**Background**

Our electronics kit teaches children from eight years up how a circuit works by letting them snap one together. It needs a build that moves: a small car pushed along the floor by an electric propeller, with a circuit the child can see and take apart. The maker moulds toys and finishes them at hand benches.

**Goals**

- From rest on a smooth, level floor, the car drives off under its propeller alone.
- It runs at 3 V and about 3 W from AA cells (IEC LR6, up to 14.5 x 50.5 mm).
- A child builds it, takes it apart and changes the cells without tools. No single joint may need more than 15 N by hand.
- The child can start and stop it with a finger.

**Constraints**

- At most 240 mm long, 85 mm wide and 95 mm high, and 200 g with cells.
- Apart from the wheels, everything stays at least 10 mm above the floor, to pass the edges of rugs.
- Modules join by the kit's press studs, which also carry the current: 28 mm pitch, 3.9 mm stud head, 10.4 mm socket, 7 mm from one stacked module's top face to the next.
- The base also takes the kit's cross pegs for other builds. Their sockets are 10.5 mm over the arms, 1.8 mm wide and 10 mm deep.
- With a blocked propeller or a short circuit, no part that a child can touch may pass 60 °C.
- 50,000 a year, as a cheap product. Moulds should have few side movements, and bench work must need little skill.

The designer's answer:

**What the car has to overcome**

I allow 175 g with cells, a weight of 1.7 N. Free wheels on 2.5 mm axles cost little: friction of 0.3 at a 1.25 mm radius, over a mean wheel radius of 17.8 mm, gives 0.3 x 1.25 / 17.8 x 1.7 = 0.036 N. I count on 0.04 N. The larger loads come from the child, who may press or pull with up to 15 N on any stud.

**Propeller and motor as one choice**

The propeller goes at the tail, where its jet leaves freely. At the nose it would blow against the cells and modules.

A 21 mm brushed motor stalls at 6.4 mN·m on a firm 3 V. AA cells sag and give about half of that, so the best power lies near 3.2 / 2 = 1.6 mN·m. I estimate that a 67 mm propeller settles at 7,700 rpm, where it takes 1.4. That is near the motor's best power, so a gear stage would add cost and drag for little gain. A 75 mm propeller would need (75/67)^5 = 1.76 times the torque at that speed, about 2.5 mN·m, which the motor cannot give there.

Shaft power is 0.0014 x 806 rad/s = 1.1 W. An ideal disc of this size would give about 0.2 N. Simple blades behind a motor and a deck give less than half, so I take 0.09 N.

Three blades, 1 mm thick and pitched at about 25 degrees, end in a ring 6 mm deep. Open tips would be cheaper, but they pass a child's fingers at 27 m/s. The ring's own hoop stress is only 900 x 27² = 0.7 MPa. The propeller is moulded in polypropylene, with a gate at each blade root for balance.

With its axis 48.5 mm up, the ring spans 15 to 82 mm above the floor.

**A channel on unequal wheels**

One ABS moulding, 196 x 44.4 mm, carries everything. Its deck is 1.8 mm thick, and 12 mm flanges stiffen it and hold the axles. A flat plate would need separate axle blocks. Four ears put studs on a 56 x 56 mm square, and four cross sockets hang under the deck in sleeves.

The front wheels are 40 mm across, since a larger wheel climbs an edge more easily. The same wheel at the rear would reach 40 mm up, into the left motor lead, which leaves its head at 39.8 mm. The rear wheels are therefore 31 mm, and their axle holes lie 4.5 mm lower, which keeps the deck level.

Axles are knurled steel wire in 2.8 mm holes. Polypropylene wheels press onto the knurls, and nylon washers run between hub and flange with about 1.1 mm of end play in all.

**Keeping the motor in place without screws**

An ABS cradle plugs into the rear cross socket. Its jaws are 0.8 mm tighter than the can. They press with about 4 N each, so friction alone would not resist an 8 N stud being pushed on. A stronger pinch would make the ABS creep.

The motor's polycarbonate base therefore has a tongue, 7.6 mm wide, that passes under the can and through the cradle's post. A 0.7 mm barb hooks behind the cradle, a shelf stops the base the other way, and the post's walls stop it twisting. The child presses the tongue's nose down to release it.

The propeller clicks onto an acetal driver pressed on the shaft. Three lugs find six notches from any angle, and three sprung catches hold it. Thrust pushes it further on.

**Three layers of circuit**

Studs on the deck are the first layer. The battery holder and two lead heads sit on them. The switch and the link go on top, each bridging from the holder to a lead head. The joints of this top layer are thus part of the loop, and removing any module in it stops the car.

The cells lie across the car. Laid lengthwise behind the front wheels, they would run back over the fuse's place. Each cell clicks past lips through a 13.9 mm opening, and a spring pushes it endwise. That spring is compressed 5.7 mm at 1.16 N/mm, which gives 6.6 N.

The slide switch is a bought part with its own detent, held by two eyelets. Its two strips are bent down 2 mm past their eyes, to run clear under the eyelets. Flat strips would have to lie that much lower all along, which would lift the plate's top to 9 mm above the module below and need longer studs.

**Blocked propeller and short circuit**

The car draws about 1 A at work, 2 A stalled and 5 A shorted. A slow 1.25 A fuse clears the short but may take long over 2 A. The motor is therefore bought with a thermistor inside, which the stalled winding warms until it cuts the current.

A short directly between the contacts bypasses the fuse. The guides and the divider between the pack's plus and minus stand 13 mm high against 12 mm contacts, so a flat object cannot bridge them.

**How each family is made**

At 50,000 a year, moulds and stamping tools pay for themselves. Module bodies are trays with 1.5 mm tops, in ABS except for the motor's base. Slides are kept to the chassis's axle holes and the motor base's barb. The lips over the cells are formed through windows in the holder's floor, so that mould needs none. The stamped conductors are nickel-plated brass strip. Studs, sockets, eyelets, fuse, clips, terminals, washers, motor and switch are bought.

**Leads and hidden wires**

Two 1.4 mm leads lie loose over the deck, well ahead of the ring. Three wires run under the holder's floor. Eight of the ten wire ends are crimped in ring terminals, estimated to hold 30 N, so a stud lets go before a wire does. The other two are soldered to the contacts' tails.

**Bench first, then child**

The bench rivets the studs, presses the wheels on and closes the holder and switch by ultrasonic welding. It also glues the motor into its base. The eight soldered joints of each car would need a practised hand, so they are to be made in a fixture that sets place, heat and time. The hand only loads it.

The child plugs in the cradle, slides the motor in from the front, and snaps on the holder and the lead heads. Propeller, switch, link and cells follow. Cells and fuse lift out by hand. The welded modules are replaced whole.

**Check against the brief**

- Drives off from rest: to be tested. The estimate is 0.09 N of thrust against 0.04 N of drag.
- 3 V and about 3 W from AA cells: met by two in series at about 1 A. The largest cell fits: the saddles are bored 14.5 mm, and 55.6 - 50.5 = 5.1 mm is left for the spring.
- No tools: met as drawn, with studs, snaps and a tongue that fingers work.
- A circuit to see and take apart: met for modules and leads. Three wires stay hidden under the holder, and the buyer must be asked whether to mark their course on its top.
- At most 15 N a joint: to be tested. Estimates are 7 to 11 N for a stud, 10 N for the propeller and 12 N for the cradle's peg. Two studs pulled at once would need 14 to 22 N, so modules must be tilted off one stud at a time. Cell lips, fuse clips, motor jaws and the base's tongue have still to be worked out.
- Start and stop by finger: met by the slide switch. The propeller then coasts, as there is no brake.
- Size: met, at 213 x 75.5 x 82 mm against 240 x 85 x 95 mm, without the propeller's cage. That may add 240 - 213 = 27 mm in length and 95 - 82 = 13 mm in height.
- Mass: 175 g by estimate, to be weighed.
- Floor clearance: met, 12.5 mm under the flanges. The cage, with its gap to the ring, must fit into 15 - 10 = 5 mm below it.
- Stud sizes, pitch between modules and cross sockets: met, with 3.9 mm heads, 10.4 mm sockets and crosses of 10.5 x 1.8 x 10 mm. The deck's four studs all lie on the 28 mm grid, as no module here would use one off it.
- 7 mm between layers: met, at the switch too, thanks to its bent strips.
- 60 °C: missed if a wire shorts the open contacts, since no fuse cuts that. Otherwise to be tested. I expect the can to stay under 55 °C when stalled.
- Few side movements: met, with slides in only two of the moulds.
- Bench work of little skill: not shown yet. Riveting, crimping and pressing are simple, but the fixture for the eight soldered joints has to be designed and tried.
- 50,000 a year, cheap: suited to moulds and strip tools, but not costed. Parts, tools and bench time must be priced before release.

Two weak spots I do not accept. The battery well is open and the fuse is bare, so a bent wire could still short the contacts. The ring covers the blade tips, but a finger can still reach in from behind or in front.

Three others stay open. Cells thinner than 13.9 mm pass the lips freely, and only the spring holds them, so the lid must keep them in. Lifting the car by its propeller pries at the cradle's peg, whose hold has to be worked out for that load. A full 15 N on one motor stud twists the tongue's joint to an estimated 43 MPa, which leaves little margin and is to be tested. Its fatigue has to be worked out too, and the tongue's root thickened if it falls short.

The model that follows still lacks these two changes. Both hold up its release:

1. Cover cells, contacts and fuse with a clear lid that opens by hand. Its catches have to be worked out: they must open at under 15 N yet hold when the car is knocked, and the lid has only 2.7 mm between the well and the switch plate.
2. Put a cage round the propeller that keeps a child's fingers out on every side, yet opens by hand to fit the propeller and free the motor. The width of its gaps and the way it opens have to be worked out. It costs thrust, so test the drive-off with it on. Lid and cage together may weigh 200 - 175 = 25 g.

design.py (build123d, millimetres) builds the pieces and their assembly, and ends with product, the parts list, where each made piece names the folder of its shop programs. Its other words: bodies: what moves as one, the first standing still; joins: how the copies of a body hold; joints: a tree, each at 0 in the pose drawn; holds_by: the pair that keeps a setting, or hand, or load; stops: copies that meet at the end of a range; rolls: how it runs on the floor; springs: their two ends; cables: drawn only; order: each copy with the way it comes from, and how far; show: about six seconds of the product at work; along: threaded on before the wire is fixed; yearly: how many are made in a year; spec: the ratings, loads, sizes and flows of such a product; drives: what moves each axis. Part 1 of 2:

FILE: design.py
"""Snap-together propeller car: x forward, z up, x = 0 at the battery holder's studs."""
from math import asin, atan2, cos, degrees, hypot, pi, radians, sin, tan

from build123d import *


# The kit's grid and its press studs
PITCH = 28  # stud to stud
LAYER = 7  # top face to top face of stacked modules
WALL = 1.5  # of the modules
DRAFT = 1
FIT_DRAFT = 0.5
ROOT_R = 0.5  # inside corners of mouldings
STRIP_T = 0.3  # conductors
GRIP = WALL + STRIP_T  # what a snap's rivet tube clamps
STUD_FLANGE_D, STUD_FLANGE_H = 7.6, 0.6
STUD_NECK_D, STUD_NECK_H = 3.2, 2.1
STUD_HEAD_D, STUD_H = 3.9, 4.1
TUBE_D, TUBE_WALL, TUBE_ROLL_D, RIVET_HOLE = 2.5, 0.3, 3.5, 2.6  # rivet tubes of studs and eyelets
SOCKET_D, SOCKET_RIM_H, SOCKET_CUP_D, SOCKET_MOUTH = 10.4, 2.1, 6, 4.1
SOCKET_H = LAYER - GRIP - STUD_FLANGE_H
SOCKET_FLOOR, SOCKET_SKIN, SNAP_WIRE = 0.5, 0.3, 0.55
SNAP_PINCH, SNAP_ROOM = 0.15, 0.4  # a spring's leg on the stud's neck, and the room for its ring to open in the rim
SNAP_BEND_R, SNAP_TIP = 0.8, 2.6  # from ring to leg, and a leg's end past the socket's middle
SNAP_SPRING_Z = GRIP - LAYER + STUD_NECK_H - 0.05  # just under the head of the stud below
SOCKET_WAY = SOCKET_D + 0.6  # hole in a cover
EYELET_HEAD_D, EYELET_GRIP = 3.8, 2.5  # DIN 7340, 2.5 x 0.3 x 4
WASHER_BORE, WASHER_D, WASHER_T = 2.7, 6, 0.5  # ISO 7089 M2.5
WIRE_D, STRANDS_D = 1.4, 0.6  # 0.25 mm2
CORE_CRIMP, SLEEVE_CRIMP = (3.3, 5), (5.6, 7.1)  # a ring terminal's two crimps, from its eye

# Chassis
DECK_Z, DECK_T = 24.5, GRIP
NOSE_X, TAIL_X, CHASSIS_W, CHASSIS_H = 97.5, -98.5, 44.4, 12
DECK_EDGE_R = 0.4
FLANGE_T, FLANGE_DRAFT = 1.9, 0.75
EAR_R, EAR_ROOT_R = 8, 3
EAR_XS = (0, -2 * PITCH)
CRADLE_X = -91
CROSS_XS = (77, 46.5, -34, CRADLE_X)
CROSS_L, CROSS_W = 10.5, 1.8
CROSS_DEPTH, CROSS_WALL = 10, 1.1  # sleeves under the deck
DECK_HOLE_X, DECK_HOLE_D = 61.5, 6.2
DECK_SLOT_X, DECK_SLOT_L, DECK_SLOT_W = 89.5, 8.5, 2.4
NOSE_HOLE_X, NOSE_HOLE_Y, NOSE_HOLE_D = 90.5, 14, 3
NOTCHES = ((82.5, 4.4, 3.2), (-3, 2.8, 2.6), (-57, 2.8, 2.6))  # x, width, depth

# Axles and wheels
FRONT_X, REAR_X = 67.3, -80
FRONT_D, REAR_D, WHEEL_W = 40, 31, 7
FRONT_RIBS, REAR_RIBS, RIB_H = 108, 84, 0.25
WHEEL_Y = 36  # outer face
RIM_T, RIM_LIP = 1.7, 0.6
SPOKES, SPOKE_T = 6, 2.2
FRONT_SPOKE, REAR_SPOKE = (7.4, 4), (5.8, 3.2)  # width on the axis and at the rim
WINDOW_R = 1
FRONT_TURNS, REAR_TURNS = (7, 42), (14, 35)  # right and left wheel, as pushed on
HUB_D, HUB_L, HUB_VENT_D = 5, 12.8, 1.6
AXLE_D, AXLE_PLAY, AXLE_PRESS, AXLE_STOP = 2.5, 0.3, 0.06, 6
AXLE_L = 2 * (WHEEL_Y - AXLE_STOP)
KNURL_L = 5  # rolled on each end of an axle: its crests rise to 2.65, pass the flange and bite 0.2 into the hub
LEAD_IN = 0.3

# Motor, its base and its cradle
MOTOR_Z, MOTOR_X = 48.5, -76.5  # axis height; the end cap's face
CAN_D, CAN_L, CAN_SEAM, CAN_R = 21, 23, 12.5, 1.5
CAN_STEP, CAN_NOSE_D = 20.5, 16.5
STAKE_Z, STAKE_W, STAKE_L = 5.5, 2.4, 1.6  # dents in the can that stop the magnets
CAN_T = 0.6
BOSS_D, BOSS_H, END_BOSS_D = 6.2, 2, 5
SHAFT_D, SHAFT_OUT = 2, 8.1  # its end is knurled to 2.15, which bites 0.2 into the driver, and is drawn plain
SHAFT_END = CAN_L + BOSS_H + SHAFT_OUT
BUSH_D, BUSH_L, END_CAP_T = 4, 2, 1.2
MAGNET_T, MAGNET_Z, MAGNET_L, MAGNET_ARC = 2.6, 8, 11, 130
CORE_D, CORE_Z, CORE_L, POLE_W, POLE_ARC, SHOE_T = 14, 10, 8, 2, 100, 1
POLES, COIL_T, COIL_H = 3, 2, 3
COMMUTATOR_D, COMMUTATOR_Z, COMMUTATOR_L, VARISTOR_T = 4, 2.2, 4.6, 0.8
BRUSH_T, BRUSH_W = 0.15, 2
PTC_L, PTC_W, PTC_T = 4, 5, 0.8
TERMINAL_X, TERMINAL_W, TERMINAL_T, TERMINAL_OUT = 8, 1.4, 0.4, 3
BASE_END_D, BASE_W, BASE_BULGE_D, BASE_H, BASE_RIM = 14, 22, 26.5, 3.6, 1.2
COLLAR_H, COLLAR_T = 3.5, 1.4
GLUE_GAP, JAW_PINCH = 0.1, 0.8  # round the can: in the collar, a side; in the jaws, on the diameter
CRADLE_L, JAW_T, JAW_OPEN, JAW_BEAD_D = 11, 1.6, 104, 2.3  # the jaws leave so many degrees open
CRADLE_Z = MOTOR_Z - JAW_PINCH / 2
POST_W, POST_WALL = 11, 1.6
JAW_LEAD_IN, SHELF_W = 0.6, 7
SHELF_END = MOTOR_X - COLLAR_H - CRADLE_X  # from the cradle's middle to the collar, which it stops
SEAT_Y = CAN_D / 2 + JAW_T  # the seat's underside, below the motor's axis
LATCH_T, LATCH_CATCH, LATCH_PLAY, LATCH_NOSE = 1.6, 0.7, 0.2, 3.2  # the base's tongue, under the can
LATCH_W = POST_W - 2 * POST_WALL - LATCH_PLAY  # the post's walls key it against roll and yaw
LATCH_WINDOW = LATCH_T + LATCH_CATCH + 3 * LATCH_PLAY  # in the post's front wall: the barb passes with the tongue bent down
LATCH_Z = MOTOR_X - CRADLE_X + CRADLE_L / 2 + LATCH_PLAY  # its barb, behind the cradle
PEG_L, PEG_PLAY = CROSS_DEPTH + 1.8, 0.15
PRONG_ROOT, PRONG_T, PRONG_SLIT = 4, 1.1, 1  # the peg's two catches
PRONG_BARB, PRONG_RAMP = 0.4, 58  # the ramp lets go at a pull of about 12 N

# Propeller
PROP_X, PROP_TURN = -112, 24  # middle of the ring; first blade from +y
RING_D, RING_H, RING_T = 67, 6, 1.2
BLADES, BLADE_T = 3, 1
BLADE_ROWS = ((2.5, 7.6, 4.6), (10, 9.8, 4.7), (21, 10.8, 4.7), (32.5, 10.6, 4.6))  # radius, width, rise
BLADE_CAMBER = 0.4
PROP_HUB_D, PROP_HUB_FRONT, PROP_HUB_BACK = 10, 5, 3.6
DRIVER_D, DRIVER_PRESS, HUB_PLAY = 6.4, 0.05, 0.1  # the press on the shaft, and the play in the hub
DRIVER_L, DRIVER_NOSE_D, DRIVER_NOSE_L = PROP_HUB_FRONT + PROP_HUB_BACK, 4.2, 3.4
LUGS, LUG_W, LUG_H, LUG_PLAY = 3, 1.1, 2.7, 0.2  # pointed
HUB_TEETH, TOOTH_FLARE = 6, 40  # pointed too, so that the lugs find a notch from any angle
CLICK_Z, CLICK_BARB, CLICK_RAMP, HUB_RELIEF_D = 7.6, 0.3, 55, 7.4  # the step in the hub that the driver's catches click behind
CLICK_W, CLICK_T, CLICK_TAPER = 2.2, 0.85, 3
CLICK_R = (DRIVER_D + HUB_PLAY) / 2 - CLICK_Z * tan(radians(FIT_DRAFT))  # the hub's bore at its step
CLICK_TOE = CLICK_Z + CLICK_BARB / tan(radians(CLICK_RAMP))  # a barb's crest
DRIVER_X = PROP_X + PROP_HUB_FRONT
DRIVER_SEAT = SHAFT_END - (MOTOR_X - DRIVER_X)  # the shaft's end, from the hub's mouth

# Battery holder
HOLDER_X0, HOLDER_X1, HOLDER_W, HOLDER_H, HOLDER_R = -11, 47, 71.5, 6, 5.5
SKIRT_T, COVER_T, LEDGE, COVER_PLAY = 1.8, 1.2, 0.8, 0.2
DIRECTOR_W, DIRECTOR_H = 0.4, 0.3  # ridge for a cover's ultrasonic weld: the cover is drawn on it, and sinks flush with the skirt as it melts
WELL_X, WELL_L, WELL_W, WELL_H, WELL_T = 28.3, 34.2, 61.8, 14, 2
GAP_FOOT, GAP_TOP, GAP_R = 27, 37, 3  # finger gaps in the well's long walls
CELL_D, CELL_L, CELL_NUB_D, CELL_NUB_L = 14.3, 50.3, 5.1, 1.2  # IEC LR6 (AA)
CELL_PITCH, CELL_Z = 15.6, 7.6
CELL_XS = (WELL_X - CELL_PITCH / 2, WELL_X + CELL_PITCH / 2)
SADDLE_Y, SADDLE_W, SADDLE_H, SADDLE_D, RIB_T = 17.5, 25, 5, 14.5, 1.1
DIVIDER_T, DIVIDER_H, DIVIDER_YS = 1.2, 11, (16, 22, 26)  # between the cells: its inner end, where it rises, and its end at the bridge
LIP_Y, LIP_W, LIP_Z, LIP_OPEN, LIP_WINDOW = 20, 3, 10.5, 13.9, 2.2  # lips over the cells' axes, the way in between lip and divider, the window under each
CONTACT_W, CONTACT_H, CONTACT_T = 10, 12, 0.4
CONTACT_Y = WELL_W / 2 - WELL_T - 0.3  # the contacts' backs
PIP_D, PIP_H = 2.8, 0.8
TAIL_W, TAIL_R, TAIL_HOLE, SOLDER_HOLE = 2.4, 0.4, 4.5, 1.1  # a tail's width, its fold, and from there to its hole
TAIL_SLOT, ANVIL_H, ANVIL_W = 1.2, 1, 1.2  # a tail is folded over a rib, so that its end stands clear of the floor for soldering
GUIDE_H, GUIDE_LAP, GUIDE_LIP, GUIDE_SLOT, GUIDE_PLAY = 13, 1, 1, 0.6, 0.2
SPRING_D, SPRING_WIRE, SPRING_COILS, SPRING_FREE = 5.6, 0.5, 4, 11  # 5.4 to 6.9 N on IEC LR6 cells
CELL_TIP = CONTACT_Y - CONTACT_T - PIP_H
SPRING_L = CONTACT_Y - CONTACT_T + CELL_TIP - CELL_L
FUSE_X, FUSE_Z, FUSE_D, FUSE_L, FUSE_CAP_L = 7.5, 3.6, 5.2, 20, 5  # IEC 60127, 5 x 20
FUSE_CLIP_Y, FUSE_CLIP_L = (FUSE_L - FUSE_CAP_L) / 2, 4.4
FUSE_PINCH, FUSE_MOUTH = 0.15, 4.6  # a clip's leg on the cap, and the way in between the legs: for IEC 60127 caps of 5 to 5.3
FUSE_WALL_H, FUSE_WALL_L = 4.5, 7.5
FUSE_PAD = EYELET_GRIP - WALL - 2 * STRIP_T  # under the floor, to fill the eyelet's grip
APRON_RIBS = ((7.5, 6), (2.5, 9.5), (-2.5, 6), (-7.5, 9.5))  # y, length
APRON_RIB_X, APRON_RIB_H = -2.5, 0.3
FOOT_X, FOOT_Y, FOOT_L, FOOT_T = 40, 10, 7, 1.2  # two ribs that reach through the cover and stand on the deck

# Switch, link and leads
SWITCH_L, SWITCH_W, SWITCH_H = 73, 23, 5.4
SWITCH_Y = -5  # the slide switch on its plate
FRAME_L, FRAME_W, FRAME_H, FRAME_EAR_L, FRAME_EAR_T, EYELET_X = 12.4, 5, 5, 25.4, 0.5, 10.6
FRAME_BEND_R = 1.5
SLIDER_L, SLIDER_W, SLIDER_H, SLIDER_TRAVEL = 3, 2.6, 3, 3
PIN_X, PIN_D, PIN_L = 2.2, 1.2, 4.1
BLISTER_L, BLISTER_W, BLISTER_H = 10, 5, 0.9  # in the cover: welded home, it leaves 1 mm under the pins for their solder
SWITCH_STRIP_L = hypot(PITCH - PIN_X, SWITCH_Y)
SWITCH_STRIP_TURN = degrees(atan2(SWITCH_Y, PITCH - PIN_X))
SWITCH_BEND_X, SWITCH_DROP = 4.5, 2  # where a strip is bent down, from its eye, and how far: it passes under the eyelet
LINK_W, LINK_H = 13, 3.6
LINK_WALL, RIM_WALL = 2, 1.2  # of the link, and of a lead head
EYE_D, STRIP_W = 6, 3.2
NOSE_W, NOSE_R = 6, 8.8  # a lead head's wire outlet
OUTLET_X, OUTLET_THROAT, OUTLET_DRAFT = 7.3, 0.9, 3
RING_TURNS = (90, -40, 30, -130)  # under the holder: right stud, left stud, right and left fuse clip
HEAD_TURNS = (80, -75, 140, 80)  # outlets: right ear, left ear, motor right, motor left

FOOT = (Align.CENTER, Align.CENTER, Align.MIN)
HUNG = (Align.CENTER, Align.CENTER, Align.MAX)
SIDES = (-1, 1)


def lean(height, angle=DRAFT):
    """How far a drafted wall leans in over its height."""
    return height * tan(radians(angle))


def drafted(outline, start, height, angle=DRAFT):
    """An outline extruded from z = start, up or down; it narrows as it goes."""
    with BuildPart() as part:
        extrude(Pos(0, 0, start) * outline, amount=abs(height), dir=(0, 0, height))
        walls = [f for f in part.faces() if abs(f.normal_at().Z) < 0.5]
        draft(walls, Plane((0, 0, start), z_dir=(0, 0, height)), angle)
    return part.part


def oblong(length, width):
    with BuildSketch() as outline:
        Rectangle(length, width)
    return outline.sketch


def cross_outline(grow=0.0):
    with BuildSketch() as cross:
        Rectangle(CROSS_L + 2 * grow, CROSS_W + 2 * grow)
        Rectangle(CROSS_W + 2 * grow, CROSS_L + 2 * grow)
    return cross.sketch


def make_chassis():
    """Origin on the deck's top face, between the front ears."""
    length, middle = NOSE_X - TAIL_X, (NOSE_X + TAIL_X) / 2
    with BuildPart() as chassis:
        with BuildSketch() as deck:
            with Locations((middle, 0)):
                Rectangle(length, CHASSIS_W)
            with Locations(*[(x, 0) for x in EAR_XS]):
                SlotCenterToCenter(2 * PITCH, 2 * EAR_R, rotation=90)
            fillet([v for v in deck.vertices() if abs(abs(v.Y) - CHASSIS_W / 2) < 0.01 and TAIL_X + 1 < v.X < NOSE_X - 1], EAR_ROOT_R)
        extrude(amount=-DECK_T)
        fillet(chassis.edges().group_by(Axis.Z)[-1], DECK_EDGE_R)
        with Locations(*[(middle, s * (CHASSIS_W - FLANGE_T) / 2) for s in SIDES]):  # flanges
            add(drafted(oblong(length, FLANGE_T), -DECK_T, DECK_T - CHASSIS_H, FLANGE_DRAFT))
        fillet([e for e in chassis.edges().filter_by(Axis.X) if abs(e.center().Z + DECK_T) < 0.01 and abs(e.center().Y) < CHASSIS_W / 2 - 1], ROOT_R)
        with Locations(*[(x, 0) for x in CROSS_XS]):  # cross sockets in their sleeves
            add(drafted(cross_outline(CROSS_WALL), -DECK_T, DECK_T - CROSS_DEPTH, FIT_DRAFT))
            add(drafted(cross_outline(), 0, -CROSS_DEPTH, FIT_DRAFT), mode=Mode.SUBTRACT)
        with BuildSketch():
            with Locations(*[(x, s * PITCH) for x in EAR_XS for s in SIDES]):
                Circle(RIVET_HOLE / 2)
            with Locations((DECK_HOLE_X, 0)):
                Circle(DECK_HOLE_D / 2)
            with Locations((DECK_SLOT_X, 0)):
                SlotOverall(DECK_SLOT_L, DECK_SLOT_W)
            with Locations(*[(NOSE_HOLE_X, s * NOSE_HOLE_Y) for s in SIDES]):
                Circle(NOSE_HOLE_D / 2)
        extrude(amount=-DECK_T, mode=Mode.SUBTRACT)
        with BuildSketch(Plane.XZ):
            with Locations((FRONT_X, FRONT_D / 2 - DECK_Z), (REAR_X, REAR_D / 2 - DECK_Z)):
                Circle((AXLE_D + AXLE_PLAY) / 2)
            for x, width, depth in NOTCHES:
                with Locations((x, -CHASSIS_H)):
                    SlotOverall(2 * depth, width, rotation=90)
                    Trapezoid(width + 1.6, 1.6, 45, align=(Align.CENTER, Align.MIN))
        extrude(amount=CHASSIS_W, both=True, mode=Mode.SUBTRACT)
    return chassis.part


def wheel(diameter, ribs, spoke):
    """Origin in the middle of the outer face, the hub toward -z."""
    tip, root, bore = diameter / 2, diameter / 2 - RIB_H, diameter / 2 - RIM_T
    corners = [(r, 360 / ribs * (k + f)) for k in range(ribs) for r, f in ((tip, -0.2), (tip, 0.2), (root, 0.5))]
    with BuildSketch() as tread:
        Polygon(*[(r * cos(radians(a)), r * sin(radians(a))) for r, a in corners], align=None)
    with BuildPart() as part:
        add(drafted(tread.sketch, -RIM_LIP, RIM_LIP - WHEEL_W, FIT_DRAFT))
        with BuildSketch(Plane.XZ) as hollow:  # of the rim
            Polygon((0, -RIM_LIP - SPOKE_T), (bore + lean(SPOKE_T), -RIM_LIP - SPOKE_T), (bore + lean(WHEEL_W - RIM_LIP), -WHEEL_W), (0, -WHEEL_W), align=None)
            fillet(hollow.vertices().group_by(Axis.Y)[-1].sort_by(Axis.X)[-1], ROOT_R)
        revolve(axis=Axis.Z, mode=Mode.SUBTRACT)
        with BuildSketch(Plane.XZ):  # the rim's lip, and the hub
            Polygon((bore, -RIM_LIP), (root - 0.1, -RIM_LIP), (root - 0.4, 0), (bore + 0.1, 0), align=None)
            Polygon((0, -RIM_LIP - SPOKE_T), (HUB_D / 2 + 0.9, -RIM_LIP - SPOKE_T), (HUB_D / 2 + lean(HUB_L - WHEEL_W / 2), -WHEEL_W / 2 - 0.4), (HUB_D / 2, -HUB_L), (0, -HUB_L), align=None)
        revolve(axis=Axis.Z)
        with BuildSketch(Plane.XY.offset(-RIM_LIP)) as windows:
            Circle(bore - 0.05)
            with PolarLocations(0, SPOKES):
                Polygon((0, -spoke[0] / 2), (bore, -spoke[1] / 2), (bore, spoke[1] / 2), (0, spoke[0] / 2), align=None, mode=Mode.SUBTRACT)
            fillet(windows.vertices(), WINDOW_R)
        extrude(amount=-SPOKE_T - ROOT_R, mode=Mode.SUBTRACT)
        seat = (AXLE_D - AXLE_PRESS) / 2
        with BuildSketch(Plane.XZ):  # the axle's seat, with its stop and lead-in
            Polygon((0, 0), (HUB_VENT_D / 2 + lean(AXLE_STOP), 0), (HUB_VENT_D / 2, -AXLE_STOP), (seat, -AXLE_STOP), (seat, LEAD_IN - HUB_L), (seat + LEAD_IN, -HUB_L), (0, -HUB_L), align=None)
        revolve(axis=Axis.Z, mode=Mode.SUBTRACT)
    return part.part


def make_front_wheel():
    return wheel(FRONT_D, FRONT_RIBS, FRONT_SPOKE)


def make_rear_wheel():
    return wheel(REAR_D, REAR_RIBS, REAR_SPOKE)


def make_axle():
    """The knurls on its ends are drawn plain"""
    with BuildPart() as axle:
        Cylinder(AXLE_D / 2, AXLE_L)
        chamfer(axle.edges().filter_by(GeomType.CIRCLE), LEAD_IN)
    return axle.part


def peg_outline():
    """The cross peg's arm across the car, from y = 0 at the deck: a prong at each edge hooks under the sleeve"""
    top, edge = (CROSS_L - PEG_PLAY) / 2, CROSS_L / 2 - lean(CROSS_DEPTH, FIT_DRAFT)
    neck, crest = edge - PEG_PLAY / 2, edge + PRONG_BARB
    root, tip = [CROSS_DEPTH + (u - edge) / tan(radians(PRONG_RAMP)) for u in (neck, crest)]
    half = [(top, -0.5), (neck, root), (crest, tip), (crest, tip + 0.3), (neck - LEAD_IN, PEG_L)]
    with BuildSketch() as outline:
        Polygon(*half, *[(-u, v) for u, v in half[::-1]], align=None)
        with Locations(*[(s * (neck - PRONG_T - PRONG_SLIT / 2), PEG_L) for s in SIDES]):
            SlotOverall(2 * (PEG_L - PRONG_ROOT), PRONG_SLIT, rotation=90, mode=Mode.SUBTRACT)
    return outline.sketch


def make_motor_cradle():
    """Origin in the middle of the jaws' bore, drawn unsprung; the can lies on the seat, the peg points to +y, and the shelf forward to +z."""
    bore, foot, half = (CAN_D - JAW_PINCH) / 2, CRADLE_Z - DECK_Z, CRADLE_L / 2
    with BuildSketch() as outline:
        Circle(bore + JAW_T)
        Rectangle(POST_W, foot, align=(Align.CENTER, Align.MIN))
        fillet([v for v in outline.vertices() if abs(abs(v.X) - POST_W / 2) < 0.01 and v.Y < foot - 1], 2)
        Circle(bore, mode=Mode.SUBTRACT)
        spread = CAN_D * tan(radians(JAW_OPEN / 2))
        Polygon((0, 0), (-spread, -CAN_D), (spread, -CAN_D), align=None, mode=Mode.SUBTRACT)
        with PolarLocations(bore + JAW_BEAD_D / 2 - 0.02, 2, -90 - JAW_OPEN / 2, JAW_OPEN, endpoint=True):  # beads on the jaws' ends
            Circle(JAW_BEAD_D / 2)
    with BuildSketch() as shelf:  # the seat runs on to the base's collar
        Rectangle(SHELF_W, bore + JAW_T + lean(CRADLE_L, FIT_DRAFT), align=(Align.CENTER, Align.MIN))
        Circle(bore + lean(half), mode=Mode.SUBTRACT)
    with BuildSketch() as pocket:
        with Locations((0, bore + JAW_T)):
            Rectangle(POST_W - 2 * POST_WALL, foot - POST_WALL - bore - JAW_T, align=(Align.CENTER, Align.MIN))
        fillet(pocket.vertices().group_by(Axis.Y)[-1], 0.8)
    with BuildPart() as cradle:
        for s in SIDES:
            add(drafted(outline.sketch, 0, s * half))
            with Locations((0, foot + CROSS_DEPTH / 2 - 0.5)):  # the cross peg's arm along the car
                add(drafted(oblong(CROSS_W - 2 * PEG_PLAY, CROSS_DEPTH), 0, s * (CROSS_L / 2 - PEG_PLAY), FIT_DRAFT))
        with BuildPart(mode=Mode.SUBTRACT):  # the jaws' lead-in
            with Locations((0, 0, half)):
                Cone(bore - JAW_LEAD_IN, bore + JAW_LEAD_IN, 4 * JAW_LEAD_IN, align=HUNG)
            Box(SHELF_W + 1, 2 * CAN_D, 2 * CRADLE_L, mode=Mode.SUBTRACT)
        add(drafted(shelf.sketch, half, SHELF_END - half, FIT_DRAFT))
        chamfer(cradle.edges().group_by(Axis.Z)[-1].sort_by(Axis.Y)[-1], ROOT_R)  # the barb rides under here
        with BuildPart(mode=Mode.SUBTRACT):  # the post is cored out from behind, and under the seat right through, for the base's tongue
            add(drafted(pocket.sketch, -half, CRADLE_L, FIT_DRAFT))
            with Locations((0, bore + JAW_T + LATCH_WINDOW, half)):
                Box(POST_W, foot, POST_WALL, align=(Align.CENTER, Align.MIN, Align.MAX), mode=Mode.SUBTRACT)
        with BuildPart():  # the peg's other arm tapers as the socket does
            add(drafted(oblong(2 * CROSS_L, CROSS_W - PEG_PLAY), foot - 0.1, PEG_L + 1, FIT_DRAFT), rotation=(-90, 0, 0))
            extrude(Pos(0, foot) * peg_outline(), amount=CROSS_W, both=True, mode=Mode.INTERSECT)
    return cradle.part


def blade_line(radius, width, rise, lift=0.0):
    """Leading edge, crown and trailing edge of a blade that lies along x."""
    return [(radius, -width / 2, lift - rise / 2), (radius, 0, lift - BLADE_CAMBER), (radius, width / 2, lift + rise / 2)]


def blade():
    with BuildPart() as part:
        for row in BLADE_ROWS:
            under, over = [[p[1:] for p in blade_line(*row, s * BLADE_T / 2)] for s in SIDES]
            with BuildSketch(Plane.YZ.offset(row[0])):
                with BuildLine():
                    ThreePointArc(*under)
                    Line(under[-1], over[-1])
                    ThreePointArc(*over[::-1])
                    Line(over[0], under[0])
                make_face()
        loft()
    return part.part


def make_propeller():
    """Origin in the middle of the ring; the motor lies toward -z."""
    outer, inner, half, hub = RING_D / 2, RING_D / 2 - RING_T, RING_H / 2, PROP_HUB_D / 2
    with BuildPart() as propeller:
        with BuildSketch(Plane.XZ) as section:
            Polygon((inner, 0), (inner + lean(half), -half), (outer - 0.2, -half), (outer, 0), (outer - 0.2, half), (inner + lean(half), half), align=None)
            Polygon((0, -PROP_HUB_FRONT), (hub - lean(PROP_HUB_FRONT), -PROP_HUB_FRONT), (hub, 0), (hub - lean(PROP_HUB_BACK), PROP_HUB_BACK), (0, PROP_HUB_BACK), align=None)
            fillet(section.vertices().group_by(Axis.Y)[-1].sort_by(Axis.X)[-1], ROOT_R)
        revolve(axis=Axis.Z)
        notch, tip = (LUG_W + LUG_PLAY) / 2, hub * sin(pi / HUB_TEETH)
        side = [(tip, 0), (notch, (tip - notch) * tan(radians(TOOTH_FLARE))), (notch, LUG_H - notch)]
        for place in PolarLocations(0, HUB_TEETH, 180 / HUB_TEETH).locations:  # notches for the driver's lugs
            with BuildSketch(Plane(place * Pos(0, 0, -PROP_HUB_FRONT) * Plane.YZ.location)):
                Polygon(*side, (0, LUG_H), *[(-u, v) for u, v in side[::-1]], align=None)
            extrude(amount=hub, mode=Mode.SUBTRACT)
        with PolarLocations(0, BLADES):
            add(blade())
        relief = HUB_RELIEF_D / 2
        with BuildSketch(Plane.XZ):  # the bore, and the step that the driver's catches click behind
            with Locations((0, -PROP_HUB_FRONT)):
                Polygon((0, 0), ((DRIVER_D + HUB_PLAY) / 2, 0), (CLICK_R, CLICK_Z), (relief, CLICK_Z + (relief - CLICK_R) / tan(radians(CLICK_RAMP))), (relief, DRIVER_L), (0, DRIVER_L), align=None)
        revolve(axis=Axis.Z, mode=Mode.SUBTRACT)
    return propeller.part


def catch_sector():
    """The room between the tapering sides of one of the driver's catches, which lies along x"""
    with BuildPart() as sector:
        with BuildSketch(Plane.YZ):
            Trapezoid(CLICK_W, DRIVER_L, 90 - CLICK_TAPER, align=(Align.CENTER, Align.MIN))
        extrude(amount=PROP_HUB_D / 2)
    return sector.part


def driver_catch():
    """A finger that springs from the driver's boss, with a barb that bears on the hub's step"""
    back, crest = CLICK_R - 0.03, CLICK_R + CLICK_BARB
    heel = CLICK_Z + (back - CLICK_R) / tan(radians(CLICK_RAMP))
    inside = back - CLICK_T
    with BuildPart() as finger:
        with BuildSketch(Plane.XZ):
            Polygon((SHAFT_D / 2, 0), (back - lean(heel, FIT_DRAFT), 0), (back, heel), (crest, CLICK_TOE), (crest, CLICK_TOE + 0.1), (back - 0.1, DRIVER_L), (inside + 0.05, DRIVER_L),
                    (inside - 0.05, DRIVER_SEAT), (SHAFT_D / 2, DRIVER_SEAT), align=None)
        revolve(axis=Axis.Z)
        add(catch_sector(), mode=Mode.INTERSECT)
    return finger.part


def make_propeller_driver():
    """Origin in the mouth of the propeller's hub. Three fins centre the hub, their lugs seat and turn it, and three catches between them keep it on."""
    seat, nose, fin = (SHAFT_D - DRIVER_PRESS) / 2, DRIVER_NOSE_D / 2, DRIVER_D / 2 - lean(CLICK_Z, FIT_DRAFT)
    with BuildPart() as driver:
        with PolarLocations(PROP_HUB_D / 4, LUGS, 180 / LUGS):  # fins
            add(drafted(oblong(PROP_HUB_D / 2 + LUG_W / 2, LUG_W), 0, DRIVER_L, FIT_DRAFT))
        with BuildSketch(Plane.XZ):
            Polygon((0, 0), (DRIVER_D / 2, 0), (fin, CLICK_Z), (fin - 2 * LEAD_IN, DRIVER_L), (0, DRIVER_L), align=None)
        revolve(axis=Axis.Z, mode=Mode.INTERSECT)
        with BuildSketch(Plane.XZ):  # the boss round the shaft
            Polygon((0, -DRIVER_NOSE_L), (nose - lean(DRIVER_NOSE_L), -DRIVER_NOSE_L), (nose, 0), (nose - lean(DRIVER_SEAT), DRIVER_SEAT), (nose - 1, DRIVER_SEAT + 1), (0, DRIVER_SEAT + 1), align=None)
        revolve(axis=Axis.Z)
        for place in PolarLocations(SHAFT_D / 2, LUGS, 180 / LUGS).locations:  # lugs
            with BuildSketch(Plane(place * Plane.YZ.location)):
                Polygon((-LUG_W / 2, 0), (LUG_W / 2, 0), (LUG_W / 2, LUG_H - LUG_W / 2), (0, LUG_H), (-LUG_W / 2, LUG_H - LUG_W / 2), align=None)
            extrude(amount=(PROP_HUB_D - SHAFT_D) / 2)
        with PolarLocations(0, LUGS):
            add(driver_catch())
        with BuildSketch(Plane.XZ):  # the shaft's seat
            Polygon((0, -DRIVER_NOSE_L), (seat + LEAD_IN, -DRIVER_NOSE_L), (seat, LEAD_IN - DRIVER_NOSE_L), (seat, DRIVER_SEAT), (0, DRIVER_SEAT), align=None)
        revolve(axis=Axis.Z, mode=Mode.SUBTRACT)
    return driver.part


def base_outline(inset=0.0):
    with BuildSketch() as outline:
        slope = asin((BASE_W - BASE_END_D) / 2 / PITCH)  # the arms taper
        end = BASE_END_D / 2 - inset
        x, y = PITCH + end * sin(slope), end * cos(slope)
        with BuildLine():
            for s in SIDES:
                Polyline((-x, s * y), (0, s * (y + x * tan(slope))), (x, s * y))
                ThreePointArc((s * x, y), (s * (PITCH + end), 0), (s * x, -y))
        make_face()
        Circle(BASE_BULGE_D / 2 - inset)
        fillet([v for v in outline.vertices() if 1 < abs(v.X) < BASE_BULGE_D / 2 - inset], 6 + inset)
    return outline.sketch


def latch():
    """The motor base's tongue: it passes under the cradle's seat, and its square barb hooks up behind it. Its nose is pressed down to let go"""
    face, crest, tip, root = SEAT_Y + LATCH_PLAY, SEAT_Y - LATCH_CATCH, LATCH_Z + LATCH_NOSE, (CAN_D + COLLAR_T) / 2
    back = face + LATCH_T + lean(BASE_H + COLLAR_H, FIT_DRAFT)
    with BuildPart() as tongue:
        with BuildSketch(Plane.YZ) as side:
            Polygon((face, -BASE_H), (back, -BASE_H), (back - lean(BASE_H + tip, FIT_DRAFT), tip), (face + LEAD_IN, tip), (crest, LATCH_Z + LATCH_CATCH), (crest, LATCH_Z), (face, LATCH_Z),
                    (face, COLLAR_H), (root, COLLAR_H), (root, -BASE_RIM), (face, -BASE_RIM), align=None)
            fillet([v for v in side.vertices() if abs(v.X - face) + abs(v.Y - COLLAR_H) < 0.01], ROOT_R)
        extrude(amount=LATCH_W, both=True)
        edge = LATCH_W / 2 - lean(BASE_H + tip - 1, FIT_DRAFT)
        half = [(LATCH_W / 2, -BASE_H), (edge, tip - 1), (edge - 2 * LEAD_IN, tip)]
        with BuildSketch(Plane.XZ):
            Polygon(*half, *[(-u, v) for u, v in half[::-1]], align=None)
        extrude(amount=CAN_D, both=True, mode=Mode.INTERSECT)
    return tongue.part


def make_motor_base():
    """Like every module: origin on the top face, where the studs seat."""
    with BuildPart() as base:
        add(tray(base_outline, BASE_H, BASE_RIM, 0.9))
        with BuildSketch(Plane.XZ):  # collar round the can
            seat = CAN_D / 2 + GLUE_GAP
            Polygon((seat, 0), (seat + COLLAR_T, 0), (seat + COLLAR_T - lean(COLLAR_H), COLLAR_H), (seat + 0.5, COLLAR_H), (seat, COLLAR_H - 0.8), align=None)
        revolve(axis=Axis.Z)
        add(latch())
        with BuildSketch():
            Circle(END_BOSS_D / 2 + 0.2)
            with GridLocations(2 * PITCH, 0, 2, 1):
                Circle(RIVET_HOLE / 2)
            with GridLocations(2 * TERMINAL_X, 0, 2, 1):
                SlotOverall(TERMINAL_W + 1.2, TERMINAL_T + 0.8, rotation=90)
        extrude(amount=-WALL, mode=Mode.SUBTRACT)
    return base.part


def holder_outline(inset=0.0):
    with BuildSketch() as outline:
        with Locations(((HOLDER_X0 + HOLDER_X1) / 2, 0)):
            RectangleRounded(HOLDER_X1 - HOLDER_X0 - 2 * inset, HOLDER_W - 2 * inset, HOLDER_R - inset)
    return outline.sketch


def switch_outline(inset=0.0):
    with BuildSketch() as outline:
        SlotOverall(SWITCH_L - 2 * inset, SWITCH_W - 2 * inset)
    return outline.sketch


def link_outline(inset=0.0):
    with BuildSketch() as outline:
        SlotCenterToCenter(2 * PITCH, LINK_W - 2 * inset)
    return outline.sketch


def tray(outline, height, wall, edge, ledge=0.0):
    """A module's body, open below; the ledge seats its cover."""
    with BuildPart() as part:
        add(drafted(outline(), -height, height))
        fillet(part.edges().group_by(Axis.Z)[-1], edge)
        with BuildPart(mode=Mode.SUBTRACT) as room:
            add(drafted(outline(wall), -height, height - WALL))
            fillet(room.edges().group_by(Axis.Z)[-1], ROOT_R)
        if ledge:
            extrude(Pos(0, 0, -height) * outline(wall - ledge), amount=COVER_T, mode=Mode.SUBTRACT)
            with BuildPart():  # the weld's energy director
                seat = COVER_T - height
                add(drafted(outline(wall - 0.05 - DIRECTOR_W), seat, -DIRECTOR_H, 25))
                add(drafted(outline(wall - 0.05), seat, -DIRECTOR_H, -25), mode=Mode.SUBTRACT)
    return part.part


def lip_places():
    """On the floor of the holder's well, x outward to the long wall."""
    return [Location((WELL_X, s * LIP_Y), turn) for s in SIDES for turn in (0, 180)]


def lip_window():
    """The room under a cell's lip, down through the floor"""
    wall, crest = WELL_L / 2 - WELL_T + lean(LIP_Z), DIVIDER_T / 2 - lean(LIP_Z, FIT_DRAFT) + LIP_OPEN
    heel, foot = LIP_Z + crest - wall, wall + lean(LIP_Z + WALL, FIT_DRAFT)
    with BuildPart() as window:
        with BuildSketch(Plane.XZ):
            Polygon((foot - LIP_WINDOW, -WALL), (foot, -WALL), (wall, heel), (crest, LIP_Z), (crest - 0.2, LIP_Z), align=None)
        extrude(amount=LIP_W, both=True)
        with BuildSketch(Plane.YZ):
            with Locations((0, -WALL)):
                Trapezoid(LIP_W + 2 * lean(LIP_Z + WALL, 3), LIP_Z + WALL, 87, align=(Align.CENTER, Align.MIN))
        extrude(amount=WELL_L, mode=Mode.INTERSECT)
    return window.part


def cell_lip():
    """It leans over the cell, which clicks in between it and the divider"""
    wall, crest = WELL_L / 2 - WELL_T + lean(WELL_H), DIVIDER_T / 2 - lean(LIP_Z, FIT_DRAFT) + LIP_OPEN
    with BuildPart() as lip:
        with BuildSketch(Plane.XZ):
            Polygon((crest, LIP_Z), (wall, LIP_Z + crest - wall), (wall, GUIDE_H), (crest, DIVIDER_H), align=None)
        extrude(amount=LIP_W / 2, both=True)
    return lip.part


def make_battery_holder():
    wall_x, wall_y = WELL_L / 2 - WELL_T, WELL_W / 2 - WELL_T
    with BuildPart() as holder:
        add(tray(holder_outline, HOLDER_H, SKIRT_T, 0.8, LEDGE))
        with BuildPart() as well:
            with BuildSketch():
                with Locations((WELL_X, 0)):
                    RectangleRounded(WELL_L, WELL_W, 0.8)
            extrude(amount=WELL_H, taper=DRAFT)
            with Locations((WELL_X, 0)):
                add(drafted(oblong(2 * wall_x, 2 * wall_y), 0, WELL_H, -DRAFT), mode=Mode.SUBTRACT)
            with BuildSketch(Plane.YZ.offset(WELL_X)) as gap:
                half = [(GAP_FOOT / 2, 0), (GAP_TOP / 2, WELL_H), (GAP_TOP / 2 + GAP_R, WELL_H), (GAP_TOP / 2 + GAP_R, WELL_H + 1)]
                Polygon(*half, *[(-u, v) for u, v in half[::-1]], align=None)
                fillet([v for v in gap.vertices() if abs(abs(v.X) - GAP_TOP / 2) < 0.01], GAP_R)
            extrude(amount=WELL_L, both=True, mode=Mode.SUBTRACT)
        with BuildPart():  # saddles for the largest IEC LR6 cell
            with BuildSketch():
                with Locations(*[(WELL_X, s * SADDLE_Y) for s in SIDES]):
                    Rectangle(SADDLE_W, RIB_T + 0.2)
            extrude(amount=SADDLE_H, taper=DRAFT)
            with Locations(*[(x, 0, CELL_Z + (SADDLE_D - CELL_D) / 2) for x in CELL_XS]):
                Cylinder(SADDLE_D / 2, WELL_W, rotation=(90, 0, 0), mode=Mode.SUBTRACT)
        with BuildPart():  # slotted guides for the contacts
            reach = wall_y + 0.6 - (CONTACT_Y - GUIDE_SLOT - GUIDE_LIP)
            edge = (CONTACT_W + GUIDE_PLAY + GUIDE_LIP - GUIDE_LAP) / 2
            with BuildSketch():
                with Locations(*[(x + s * edge, wall_y + 0.6 - reach / 2) for x in CELL_XS for s in SIDES], *[(x + s * edge, reach / 2 - wall_y - 0.6) for x, s in zip(CELL_XS, SIDES)]):
                    Rectangle(GUIDE_LIP + GUIDE_LAP, reach)
            extrude(amount=GUIDE_H, taper=FIT_DRAFT)
            with Locations(*[(x, CONTACT_Y - GUIDE_SLOT / 2) for x in CELL_XS]):
                add(drafted(oblong(CONTACT_W + GUIDE_PLAY, GUIDE_SLOT), 0, GUIDE_H, -FIT_DRAFT), mode=Mode.SUBTRACT)
            with Locations((WELL_X, GUIDE_SLOT / 2 - CONTACT_Y)):
                add(drafted(oblong(CELL_PITCH + CONTACT_W + GUIDE_PLAY, GUIDE_SLOT), 0, GUIDE_H, -FIT_DRAFT), mode=Mode.SUBTRACT)
        with BuildPart():  # the divider; between the pack's plus and minus it rises above both contacts
            start, rise, end = DIVIDER_YS
            with BuildSketch(Plane.YZ.offset(WELL_X)):
                Polygon((start, 0), (wall_y + 0.6, 0), (wall_y + 0.6, GUIDE_H), (rise + GUIDE_H - DIVIDER_H, GUIDE_H), (rise, DIVIDER_H), (start + lean(DIVIDER_H), DIVIDER_H), align=None)
                Polygon((-end, 0), (-start, 0), (-start - lean(DIVIDER_H), DIVIDER_H), (lean(DIVIDER_H) - end, DIVIDER_H), align=None)
            extrude(amount=DIVIDER_T, both=True)
            with Locations((WELL_X, 0)):
                add(drafted(oblong(DIVIDER_T, WELL_W), 0, GUIDE_H, FIT_DRAFT), mode=Mode.INTERSECT)
        with Locations(*lip_places()):
            add(cell_lip())
            add(lip_window(), mode=Mode.SUBTRACT)
        with BuildSketch(Plane.XY.offset(-WALL)):  # feet
            with Locations(*[(FOOT_X, s * FOOT_Y) for s in SIDES]):
                SlotOverall(FOOT_L, FOOT_T, rotation=90)
        extrude(amount=WALL - LAYER, taper=DRAFT)
        with BuildSketch(Plane.XY.offset(-WALL)):  # the ribs that the contacts' tails are folded over
            with Locations(*[(x, s * (CONTACT_Y - CONTACT_T - (TAIL_SLOT + ANVIL_W) / 2)) for x in CELL_XS for s in SIDES]):
                Rectangle(TAIL_W + 0.6, ANVIL_W)
        extrude(amount=-ANVIL_H, taper=DRAFT)
        with BuildSketch():  # walls at the fuse's ends
            with Locations(*[(FUSE_X, s * (FUSE_L / 2 + RIB_T)) for s in SIDES]):
                Rectangle(FUSE_WALL_L, RIB_T + 0.2)
        extrude(amount=FUSE_WALL_H, taper=DRAFT)
        with BuildSketch():
            for y, length in APRON_RIBS:
                with Locations((APRON_RIB_X, y)):
                    Rectangle(length, RIB_T)
        extrude(amount=APRON_RIB_H, taper=20)
        with Locations(*[(FUSE_X, s * FUSE_CLIP_Y, -WALL) for s in SIDES]):  # pads for the fuse clips' eyelets
            Cone(EYE_D / 2, EYE_D / 2 + FUSE_PAD, FUSE_PAD, align=HUNG)
        with BuildSketch():
            with Locations(*[(0, s * PITCH) for s in SIDES], *[(FUSE_X, s * FUSE_CLIP_Y) for s in SIDES]):
                Circle(RIVET_HOLE / 2)
            with Locations(*[(x, s * (CONTACT_Y - CONTACT_T)) for x in CELL_XS for s in SIDES]):  # for the contacts' tails
                Rectangle(TAIL_W + 0.6, TAIL_SLOT)
        extrude(amount=-WALL - FUSE_PAD, mode=Mode.SUBTRACT)
    return holder.part


def make_holder_cover():
    """Origin on its outer face."""
    with BuildPart() as cover:
        with BuildSketch():
            add(holder_outline(SKIRT_T - LEDGE + COVER_PLAY))
            with Locations(*[(0, s * PITCH) for s in SIDES]):
                Circle(SOCKET_WAY / 2, mode=Mode.SUBTRACT)
            with Locations(*[(FOOT_X, s * FOOT_Y) for s in SIDES]):
                SlotOverall(FOOT_L + 4 * COVER_PLAY, FOOT_T + 4 * COVER_PLAY, rotation=90, mode=Mode.SUBTRACT)
        extrude(amount=COVER_T)
    return cover.part


def tail(folded):
    """A contact's tail: through the holder's floor and folded over a rib under it, or straight as stamped."""
    stem, inner = WALL + ANVIL_H - TAIL_R, CONTACT_T + TAIL_R
    straight = stem if folded else stem + pi / 2 * (TAIL_R + CONTACT_T / 2)
    with BuildPart() as part:
        Box(TAIL_W, straight, CONTACT_T, align=(Align.CENTER, Align.MAX, Align.MIN))
        if folded:
            revolve(part.faces().sort_by(Axis.Y)[0], Axis((0, -stem, inner), (-1, 0, 0)), 90)
        with BuildSketch(Plane((0, -stem - inner, inner), x_dir=(1, 0, 0), z_dir=(0, 1, 0)) if folded else Plane((0, -straight, 0))):
            Rectangle(TAIL_W, TAIL_HOLE, align=(Align.CENTER, Align.MAX))
            with Locations((0, -TAIL_HOLE)):
                Circle(TAIL_W / 2)
                Circle(SOLDER_HOLE / 2, mode=Mode.SUBTRACT)
        extrude(amount=CONTACT_T)
    return part.part


def contact(cells, folded=True):
    """A plate with a pip and a tail for each cell; origin in the middle of the edge that stands on the floor."""
    with BuildPart() as plate:
        with BuildSketch() as flat:
            Rectangle((cells - 1) * CELL_PITCH + CONTACT_W, CONTACT_H, align=(Align.CENTER, Align.MIN))
            fillet(flat.vertices().group_by(Axis.Y)[-1], 1.5)
            fillet(flat.vertices().group_by(Axis.Y)[0], 0.4)
        extrude(amount=CONTACT_T)
        with GridLocations(CELL_PITCH, 0, cells, 1):
            add(tail(folded))
            with Locations((0, CELL_Z, CONTACT_T)):
                Cone(PIP_D / 2 + PIP_H, PIP_D / 2, PIP_H, align=FOOT)
            with Locations((0, CELL_Z)):
                Cone(PIP_D / 2 + PIP_H, PIP_D / 2, PIP_H, align=FOOT, mode=Mode.SUBTRACT)
    return plate.part


def make_cell_contact():
    return contact(1)


def make_cell_bridge():
    return contact(2)


def make_cell_spring():
    with BuildPart() as spring:
        Cylinder(SPRING_D / 2, SPRING_L, align=FOOT)
        Cylinder(SPRING_D / 2 - SPRING_WIRE, SPRING_L, align=FOOT, mode=Mode.SUBTRACT)
    return spring.part


def make_switch_plate():
    with BuildPart() as plate:
        add(tray(switch_outline, SWITCH_H, SKIRT_T, 0.6, LEDGE))
        with BuildSketch():
            with GridLocations(2 * PITCH, 0, 2, 1):
                Circle(RIVET_HOLE / 2)
            with Locations((0, SWITCH_Y)):
                SlotCenterToCenter(2 * PIN_X, 2 * PIN_D)
                with GridLocations(2 * EYELET_X, 0, 2, 1):
                    Circle(RIVET_HOLE / 2)
        extrude(amount=-WALL, mode=Mode.SUBTRACT)
    return plate.part


def make_switch_cover():
    """Origin on its outer face."""
    with BuildPart() as cover:
        with BuildSketch():
            add(switch_outline(SKIRT_T - LEDGE + COVER_PLAY))
            with GridLocations(2 * PITCH, 0, 2, 1):
                Circle(SOCKET_WAY / 2, mode=Mode.SUBTRACT)
        extrude(amount=COVER_T)
        with BuildSketch():  # blister under the switch's pins
            with Locations((0, SWITCH_Y)):
                SlotOverall(BLISTER_L + 2 * COVER_T, BLISTER_W + 2 * COVER_T)
        extrude(amount=-BLISTER_H, taper=10)
        with BuildSketch(Plane.XY.offset(COVER_T)):
            with Locations((0, SWITCH_Y)):
                SlotOverall(BLISTER_L, BLISTER_W)
        extrude(amount=-BLISTER_H, taper=10, mode=Mode.SUBTRACT)
    return cover.part


def make_link():
    with BuildPart() as link:
        add(tray(link_outline, LINK_H, LINK_WALL, 0.7))
        with GridLocations(PITCH, 0, 3, 1):
            Hole(RIVET_HOLE / 2)
    return link.part


def head_outline(inset=0.0):
    with BuildSketch() as outline:
        Circle(LINK_W / 2 - inset)
        with Locations((NOSE_R / 2, 0)):
            RectangleRounded(NOSE_R - 2 * inset, NOSE_W - 2 * inset, 2 - inset)
        fillet([v for v in outline.vertices() if v.X > 0 and abs(hypot(v.X, v.Y) - LINK_W / 2 + inset) < 0.01], 1 + inset)
    return outline.sketch


def outlet_slot():
    """The slot that a lead lies in, in its head's nose, down to the two lips under it"""
    floor = -GRIP - WIRE_D + 0.1
    half = [(OUTLET_THROAT / 2, floor), (WIRE_D / 2, floor + 0.1), (WIRE_D / 2 + lean(-floor, OUTLET_DRAFT), 0)]
    with BuildPart() as slot:
        with BuildSketch(Plane.YZ.offset(OUTLET_X)):
            Polygon(*half, *[(-u, v) for u, v in half[::-1]], align=None)
        extrude(amount=2 * RIM_WALL)
        with BuildSketch(Plane.XZ):
            Polygon((OUTLET_X, 0), (OUTLET_X, floor), (OUTLET_X + lean(-floor, OUTLET_DRAFT), floor), align=None)
        extrude(amount=WIRE_D, both=True, mode=Mode.SUBTRACT)
    return slot.part


def make_lead_head():
    with BuildPart() as head:
        add(tray(head_outline, LINK_H, RIM_WALL, 0.6))
        add(outlet_slot(), mode=Mode.SUBTRACT)
        half = [(OUTLET_THROAT / 2 + LEAD_IN, -LINK_H), (OUTLET_THROAT / 2, LEAD_IN - LINK_H), (OUTLET_THROAT / 2, -GRIP - WIRE_D / 2)]
        with BuildSketch(Plane.YZ.offset(OUTLET_X)):  # the lead is pressed in between the lips, which keep it from bending its terminal down
            Polygon(*half, *[(-u, v) for u, v in half[::-1]], align=None)
        extrude(amount=2 * RIM_WALL, mode=Mode.SUBTRACT)
        Hole(RIVET_HOLE / 2)
    return head.part


def strip_outline(eyes, length, width):
    """A conductor's blank: eyes for the snaps' rivets on a strip that runs from x = 0 to length."""
    with BuildSketch() as flat:
        with Locations((length / 2, 0)):
            SlotCenterToCenter(length, width)
        with Locations(*[(x, 0) for x in eyes]):
            Circle(EYE_D / 2)
        fillet([v for v in flat.vertices() if any(abs(hypot(v.X - x, v.Y) - EYE_D / 2) < 0.01 for x in eyes) and abs(abs(v.Y) - width / 2) < 0.01], 0.5)
        with Locations(*[(x, 0) for x in eyes]):
            Circle(RIVET_HOLE / 2, mode=Mode.SUBTRACT)
    return flat.sketch


def make_link_strip():
    with BuildPart() as strip:
        extrude(strip_outline((0, PITCH, 2 * PITCH), 2 * PITCH, STRIP_W), amount=STRIP_T)
    return strip.part


def make_switch_strip():
    """Its eye lies on z = 0; past the eye it is bent down, and runs on level to the switch's pin."""
    middle, inner = (STRIP_T - SWITCH_DROP) / 2, STRIP_T * tan(radians(22.5))
    top = [(-PITCH, STRIP_T), (SWITCH_BEND_X, STRIP_T), (SWITCH_BEND_X + SWITCH_DROP, STRIP_T - SWITCH_DROP), (2 * PITCH, STRIP_T - SWITCH_DROP)]
    with BuildPart() as strip:
        with BuildSketch(Plane.XZ) as side:
            Polygon(*top, *[(u - inner, v - STRIP_T) for u, v in top[::-1]], align=None)
            fillet([v for v in side.vertices() if 0 < v.X < PITCH and abs(v.Y - middle) < SWITCH_DROP / 2], STRIP_T)  # inside the bends
            fillet([v for v in side.vertices() if 0 < v.X < PITCH and abs(v.Y - middle) > SWITCH_DROP / 2], 2 * STRIP_T)  # outside
        extrude(amount=EYE_D, both=True)
        extrude(strip_outline((0,), SWITCH_STRIP_L, STRIP_W), amount=LAYER, both=True, mode=Mode.INTERSECT)
        with Locations((SWITCH_STRIP_L, 0)):
            Hole(PIN_D / 2 + 0.05)
    return strip.part


def make_motor_strip():
    with BuildPart() as strip:
        extrude(strip_outline((0,), PITCH - TERMINAL_X, STRIP_W), amount=STRIP_T)
        with BuildSketch():
            with Locations((PITCH - TERMINAL_X, 0)):
                SlotCenterToCenter(TERMINAL_W, TERMINAL_T + 0.1, rotation=90)
        extrude(amount=STRIP_T, mode=Mode.SUBTRACT)
    return strip.part


# Bought parts

def stud(grip):
    """The flange seats on z = 0; the rivet tube is rolled over in the socket."""
    head, neck, tube, end = STUD_HEAD_D / 2, STUD_NECK_D / 2, TUBE_D / 2, -grip - SOCKET_FLOOR
    with BuildPart() as part:
        with BuildSketch(Plane.XZ) as section:
            Polygon((0, STUD_H), (0, STUD_H - TUBE_WALL), (tube - TUBE_WALL, STUD_H - TUBE_WALL), (tube - TUBE_WALL, end - TUBE_WALL), (TUBE_ROLL_D / 2, end - TUBE_WALL), (TUBE_ROLL_D / 2, end), (tube, end), (tube, 0),
                    (STUD_FLANGE_D / 2, 0), (STUD_FLANGE_D / 2, STUD_FLANGE_H), (neck, STUD_FLANGE_H), (neck, STUD_NECK_H), (head, STUD_NECK_H + 0.5), (head, STUD_H), align=None)
            fillet(section.vertices().group_by(Axis.Y)[-1].sort_by(Axis.X)[-1], 1)
            fillet(section.vertices().group_by(Axis.X)[-1].sort_by(Axis.Y)[-1], 0.5)
        revolve(axis=Axis.Z)
    return part.part


def make_snap_stud():
    return stud(GRIP)


def make_snap_socket():
    """The cup's floor seats on z = 0; the mouth looks down."""
    rim, cup, mouth, shoulder = SOCKET_D / 2, SOCKET_CUP_D / 2, SOCKET_MOUTH / 2, SOCKET_RIM_H - SOCKET_H
    with BuildPart() as socket:
        with BuildSketch(Plane.XZ) as section:
            Polygon((RIVET_HOLE / 2, 0), (RIVET_HOLE / 2, -SOCKET_FLOOR), (mouth, -SOCKET_FLOOR), (mouth, -SOCKET_H), (rim, -SOCKET_H), (rim, shoulder), (cup, shoulder), (cup, 0), align=None)
            fillet(section.vertices().group_by(Axis.X)[-1], 0.8)
        revolve(axis=Axis.Z)
        with Locations((0, 0, SNAP_SPRING_Z)):  # the spring's room in the rolled rim
            Cylinder(rim - SOCKET_SKIN, SNAP_WIRE + 0.04, mode=Mode.SUBTRACT)
    return socket.part


def make_snap_spring():
    """An S-spring of spring-temper wire, drawn unsprung: two legs cross the socket's mouth and press on the stud's neck. The ring that joins them lies in the rim"""
    leg, ring = (STUD_NECK_D + SNAP_WIRE) / 2 - SNAP_PINCH, SOCKET_D / 2 - SOCKET_SKIN - SNAP_ROOM - SNAP_WIRE / 2
    opening = asin((leg + SNAP_BEND_R) / (ring - SNAP_BEND_R))
    knee, x, y = (ring - SNAP_BEND_R) * cos(opening), ring * cos(opening), ring * sin(opening)
    with BuildPart() as spring:
        with BuildLine():
            for s in SIDES:
                Line((-SNAP_TIP, s * leg), (knee, s * leg))
                TangentArc((knee, s * leg), (x, s * y), tangent=(1, 0))
            ThreePointArc((x, y), (-ring, 0), (x, -y))
        with BuildSketch(Plane.YZ.offset(-SNAP_TIP)):
            with Locations((-leg, 0)):
                Circle(SNAP_WIRE / 2)
        sweep()
    return spring.part


def washer(bore, diameter, thickness):
    with BuildPart() as part:
        Cylinder(diameter / 2, thickness, align=FOOT)
        Hole(bore / 2)
    return part.part


def make_stud_washer():
    return washer(WASHER_BORE, WASHER_D, WASHER_T)


def make_eyelet_washer():
    return washer(WASHER_BORE, WASHER_D, WASHER_T)


def make_axle_washer():
    return washer(WASHER_BORE, WASHER_D, WASHER_T)


def make_eyelet():
    with BuildPart() as eyelet:
        Cylinder(EYELET_HEAD_D / 2, TUBE_WALL, align=FOOT)
        fillet(eyelet.edges().group_by(Axis.Z)[-1], 0.25)
        Cylinder(TUBE_D / 2, EYELET_GRIP, align=HUNG)
        with Locations((0, 0, -EYELET_GRIP)):
            Cylinder(TUBE_ROLL_D / 2, TUBE_WALL, align=HUNG)
        Hole(TUBE_D / 2 - TUBE_WALL)
    return eyelet.part


def make_ring_terminal():
    """As crimped, on the strands and on the insulation; the wire leaves along x, under the eye"""
    end = SLEEVE_CRIMP[1]
    with BuildPart() as terminal:
        extrude(strip_outline((0,), end - TAIL_W / 2, TAIL_W), amount=STRIP_T)
        for (start, stop), bore in ((CORE_CRIMP, STRANDS_D), (SLEEVE_CRIMP, WIRE_D)):
            with BuildSketch(Plane.YZ.offset(start)):
                with Locations((0, -bore / 2)):
                    Circle(bore / 2 + STRIP_T - 0.02)
                    Circle(bore / 2 - 0.01, mode=Mode.SUBTRACT)
            extrude(amount=stop - start)
    return terminal.part


def make_switch_frame():
    with BuildPart() as frame:
        Box(FRAME_L, FRAME_W, FRAME_H, align=FOOT)
        with BuildSketch():
            RectangleRounded(FRAME_EAR_L, FRAME_W, 1)
            with GridLocations(2 * EYELET_X, 0, 2, 1):
                Circle(RIVET_HOLE / 2, mode=Mode.SUBTRACT)
        extrude(amount=FRAME_EAR_T)
        fillet([e for e in frame.edges().filter_by(Axis.Y) if abs(abs(e.center().X) - FRAME_L / 2) + abs(e.center().Z - FRAME_EAR_T) < 0.01], FRAME_BEND_R)
        fillet(frame.edges().group_by(Axis.Z)[-1], 0.4)
        with Locations((0, 0, FRAME_H)):
            Box(SLIDER_L + SLIDER_TRAVEL + 0.04, SLIDER_W + 0.2, 1.5, align=HUNG, mode=Mode.SUBTRACT)
        with GridLocations(2 * PIN_X, 0, 2, 1):
            Cylinder(PIN_D / 2, PIN_L, align=HUNG)
    return frame.part


def make_switch_slider():
    """At OFF, in the frame's coordinates."""
    with BuildPart() as slider:
        with Locations((-SLIDER_TRAVEL / 2, 0, FRAME_H - 1.45)):
            Box(SLIDER_L, SLIDER_W, SLIDER_H + 1.45, align=FOOT)
        fillet(slider.edges().group_by(Axis.Z)[-1], 0.3)
    return slider.part


def make_cell():
    with BuildPart() as cell:
        Cylinder(CELL_D / 2, CELL_L - CELL_NUB_L, align=FOOT)
        fillet(cell.edges().filter_by(GeomType.CIRCLE), 0.5)
        Cylinder(CELL_NUB_D / 2, CELL_L, align=FOOT)
    return cell.part


def make_fuse_glass():
    with BuildPart() as glass:
        Cylinder(FUSE_D / 2 - 0.25, FUSE_L - 0.5)
    return glass.part


def make_fuse_cap():
    """Origin in the fuse's middle."""
    with BuildPart() as cap:
        with Locations((0, 0, FUSE_L / 2)):
            Cylinder(FUSE_D / 2, FUSE_CAP_L, align=HUNG)
        fillet(cap.edges().group_by(Axis.Z)[-1], 0.3)
        add(make_fuse_glass(), mode=Mode.SUBTRACT)
    return cap.part


def make_fuse_clip():
    """Of spring-temper strip, drawn unsprung. It stands on z = 0; the fuse lies along y."""
    seat = FUSE_D / 2 - FUSE_PINCH
    with BuildPart() as clip:
        with BuildSketch(Plane.XZ):
            with Locations((0, FUSE_Z)):
                Circle(seat + STRIP_T)
            Rectangle(FUSE_MOUTH + 2 * STRIP_T, FUSE_Z, align=(Align.CENTER, Align.MIN))
            with Locations((0, FUSE_Z)):
                Circle(seat, mode=Mode.SUBTRACT)
            with Locations((0, STRIP_T)):
                Rectangle(FUSE_MOUTH, 2 * FUSE_Z, align=(Align.CENTER, Align.MIN), mode=Mode.SUBTRACT)
        extrude(amount=FUSE_CLIP_L / 2, both=True)
        Cylinder(RIVET_HOLE / 2, 2 * STRIP_T, mode=Mode.SUBTRACT)
    return clip.part


# The motor's parts share one origin: the end cap's outer face, the shaft toward +z.

def can_body(inset=0.0):
    """The drawn can with its stepped nose, or the room in it."""
    side, nose, step, end = CAN_D / 2 - inset, CAN_NOSE_D / 2 - inset, CAN_STEP - inset, CAN_L - inset
    with BuildPart() as body:
        with BuildSketch(Plane.XZ) as section:
            Polygon((0, 0), (side, 0), (side, step), (nose, step), (nose, end), (0, end), align=None)
            fillet([v for v in section.vertices() if (round(v.X - side, 3), round(v.Y - step, 3)) == (0, 0) or (round(v.X - nose, 3), round(v.Y - end, 3)) == (0, 0)], CAN_R - inset)
        revolve(axis=Axis.Z)
    return body.part


def make_motor_can():
    with BuildPart() as can:
        add(can_body())
        Cylinder(BOSS_D / 2, CAN_L + BOSS_H, align=FOOT)
        add(can_body(CAN_T), mode=Mode.SUBTRACT)
        Hole(BUSH_D / 2)
        with Locations((0, 0, CAN_SEAM)):
            Torus(CAN_D / 2 + 0.1, 0.25, mode=Mode.SUBTRACT)
        with Locations(*[(0, s * CAN_D / 2, STAKE_Z) for s in SIDES]):
            Box(STAKE_W, CAN_T, STAKE_L, mode=Mode.SUBTRACT)
    return can.part


def make_motor_end_cap():
    with BuildPart() as cap:
        Cylinder(CAN_D / 2 - CAN_T, COMMUTATOR_Z + COMMUTATOR_L, align=FOOT)
        with Locations((0, 0, END_CAP_T)):
            Cylinder(CAN_D / 2 - CAN_T - 1, CAN_L, align=FOOT, mode=Mode.SUBTRACT)
        Cylinder(END_BOSS_D / 2, BUSH_L, align=HUNG)
        Hole(BUSH_D / 2)
        with GridLocations(2 * TERMINAL_X, 0, 2, 1):
            Box(TERMINAL_T, TERMINAL_W, 2 * END_CAP_T, mode=Mode.SUBTRACT)
    return cap.part


def make_motor_bush():
    return washer(SHAFT_D + 0.04, BUSH_D, BUSH_L)
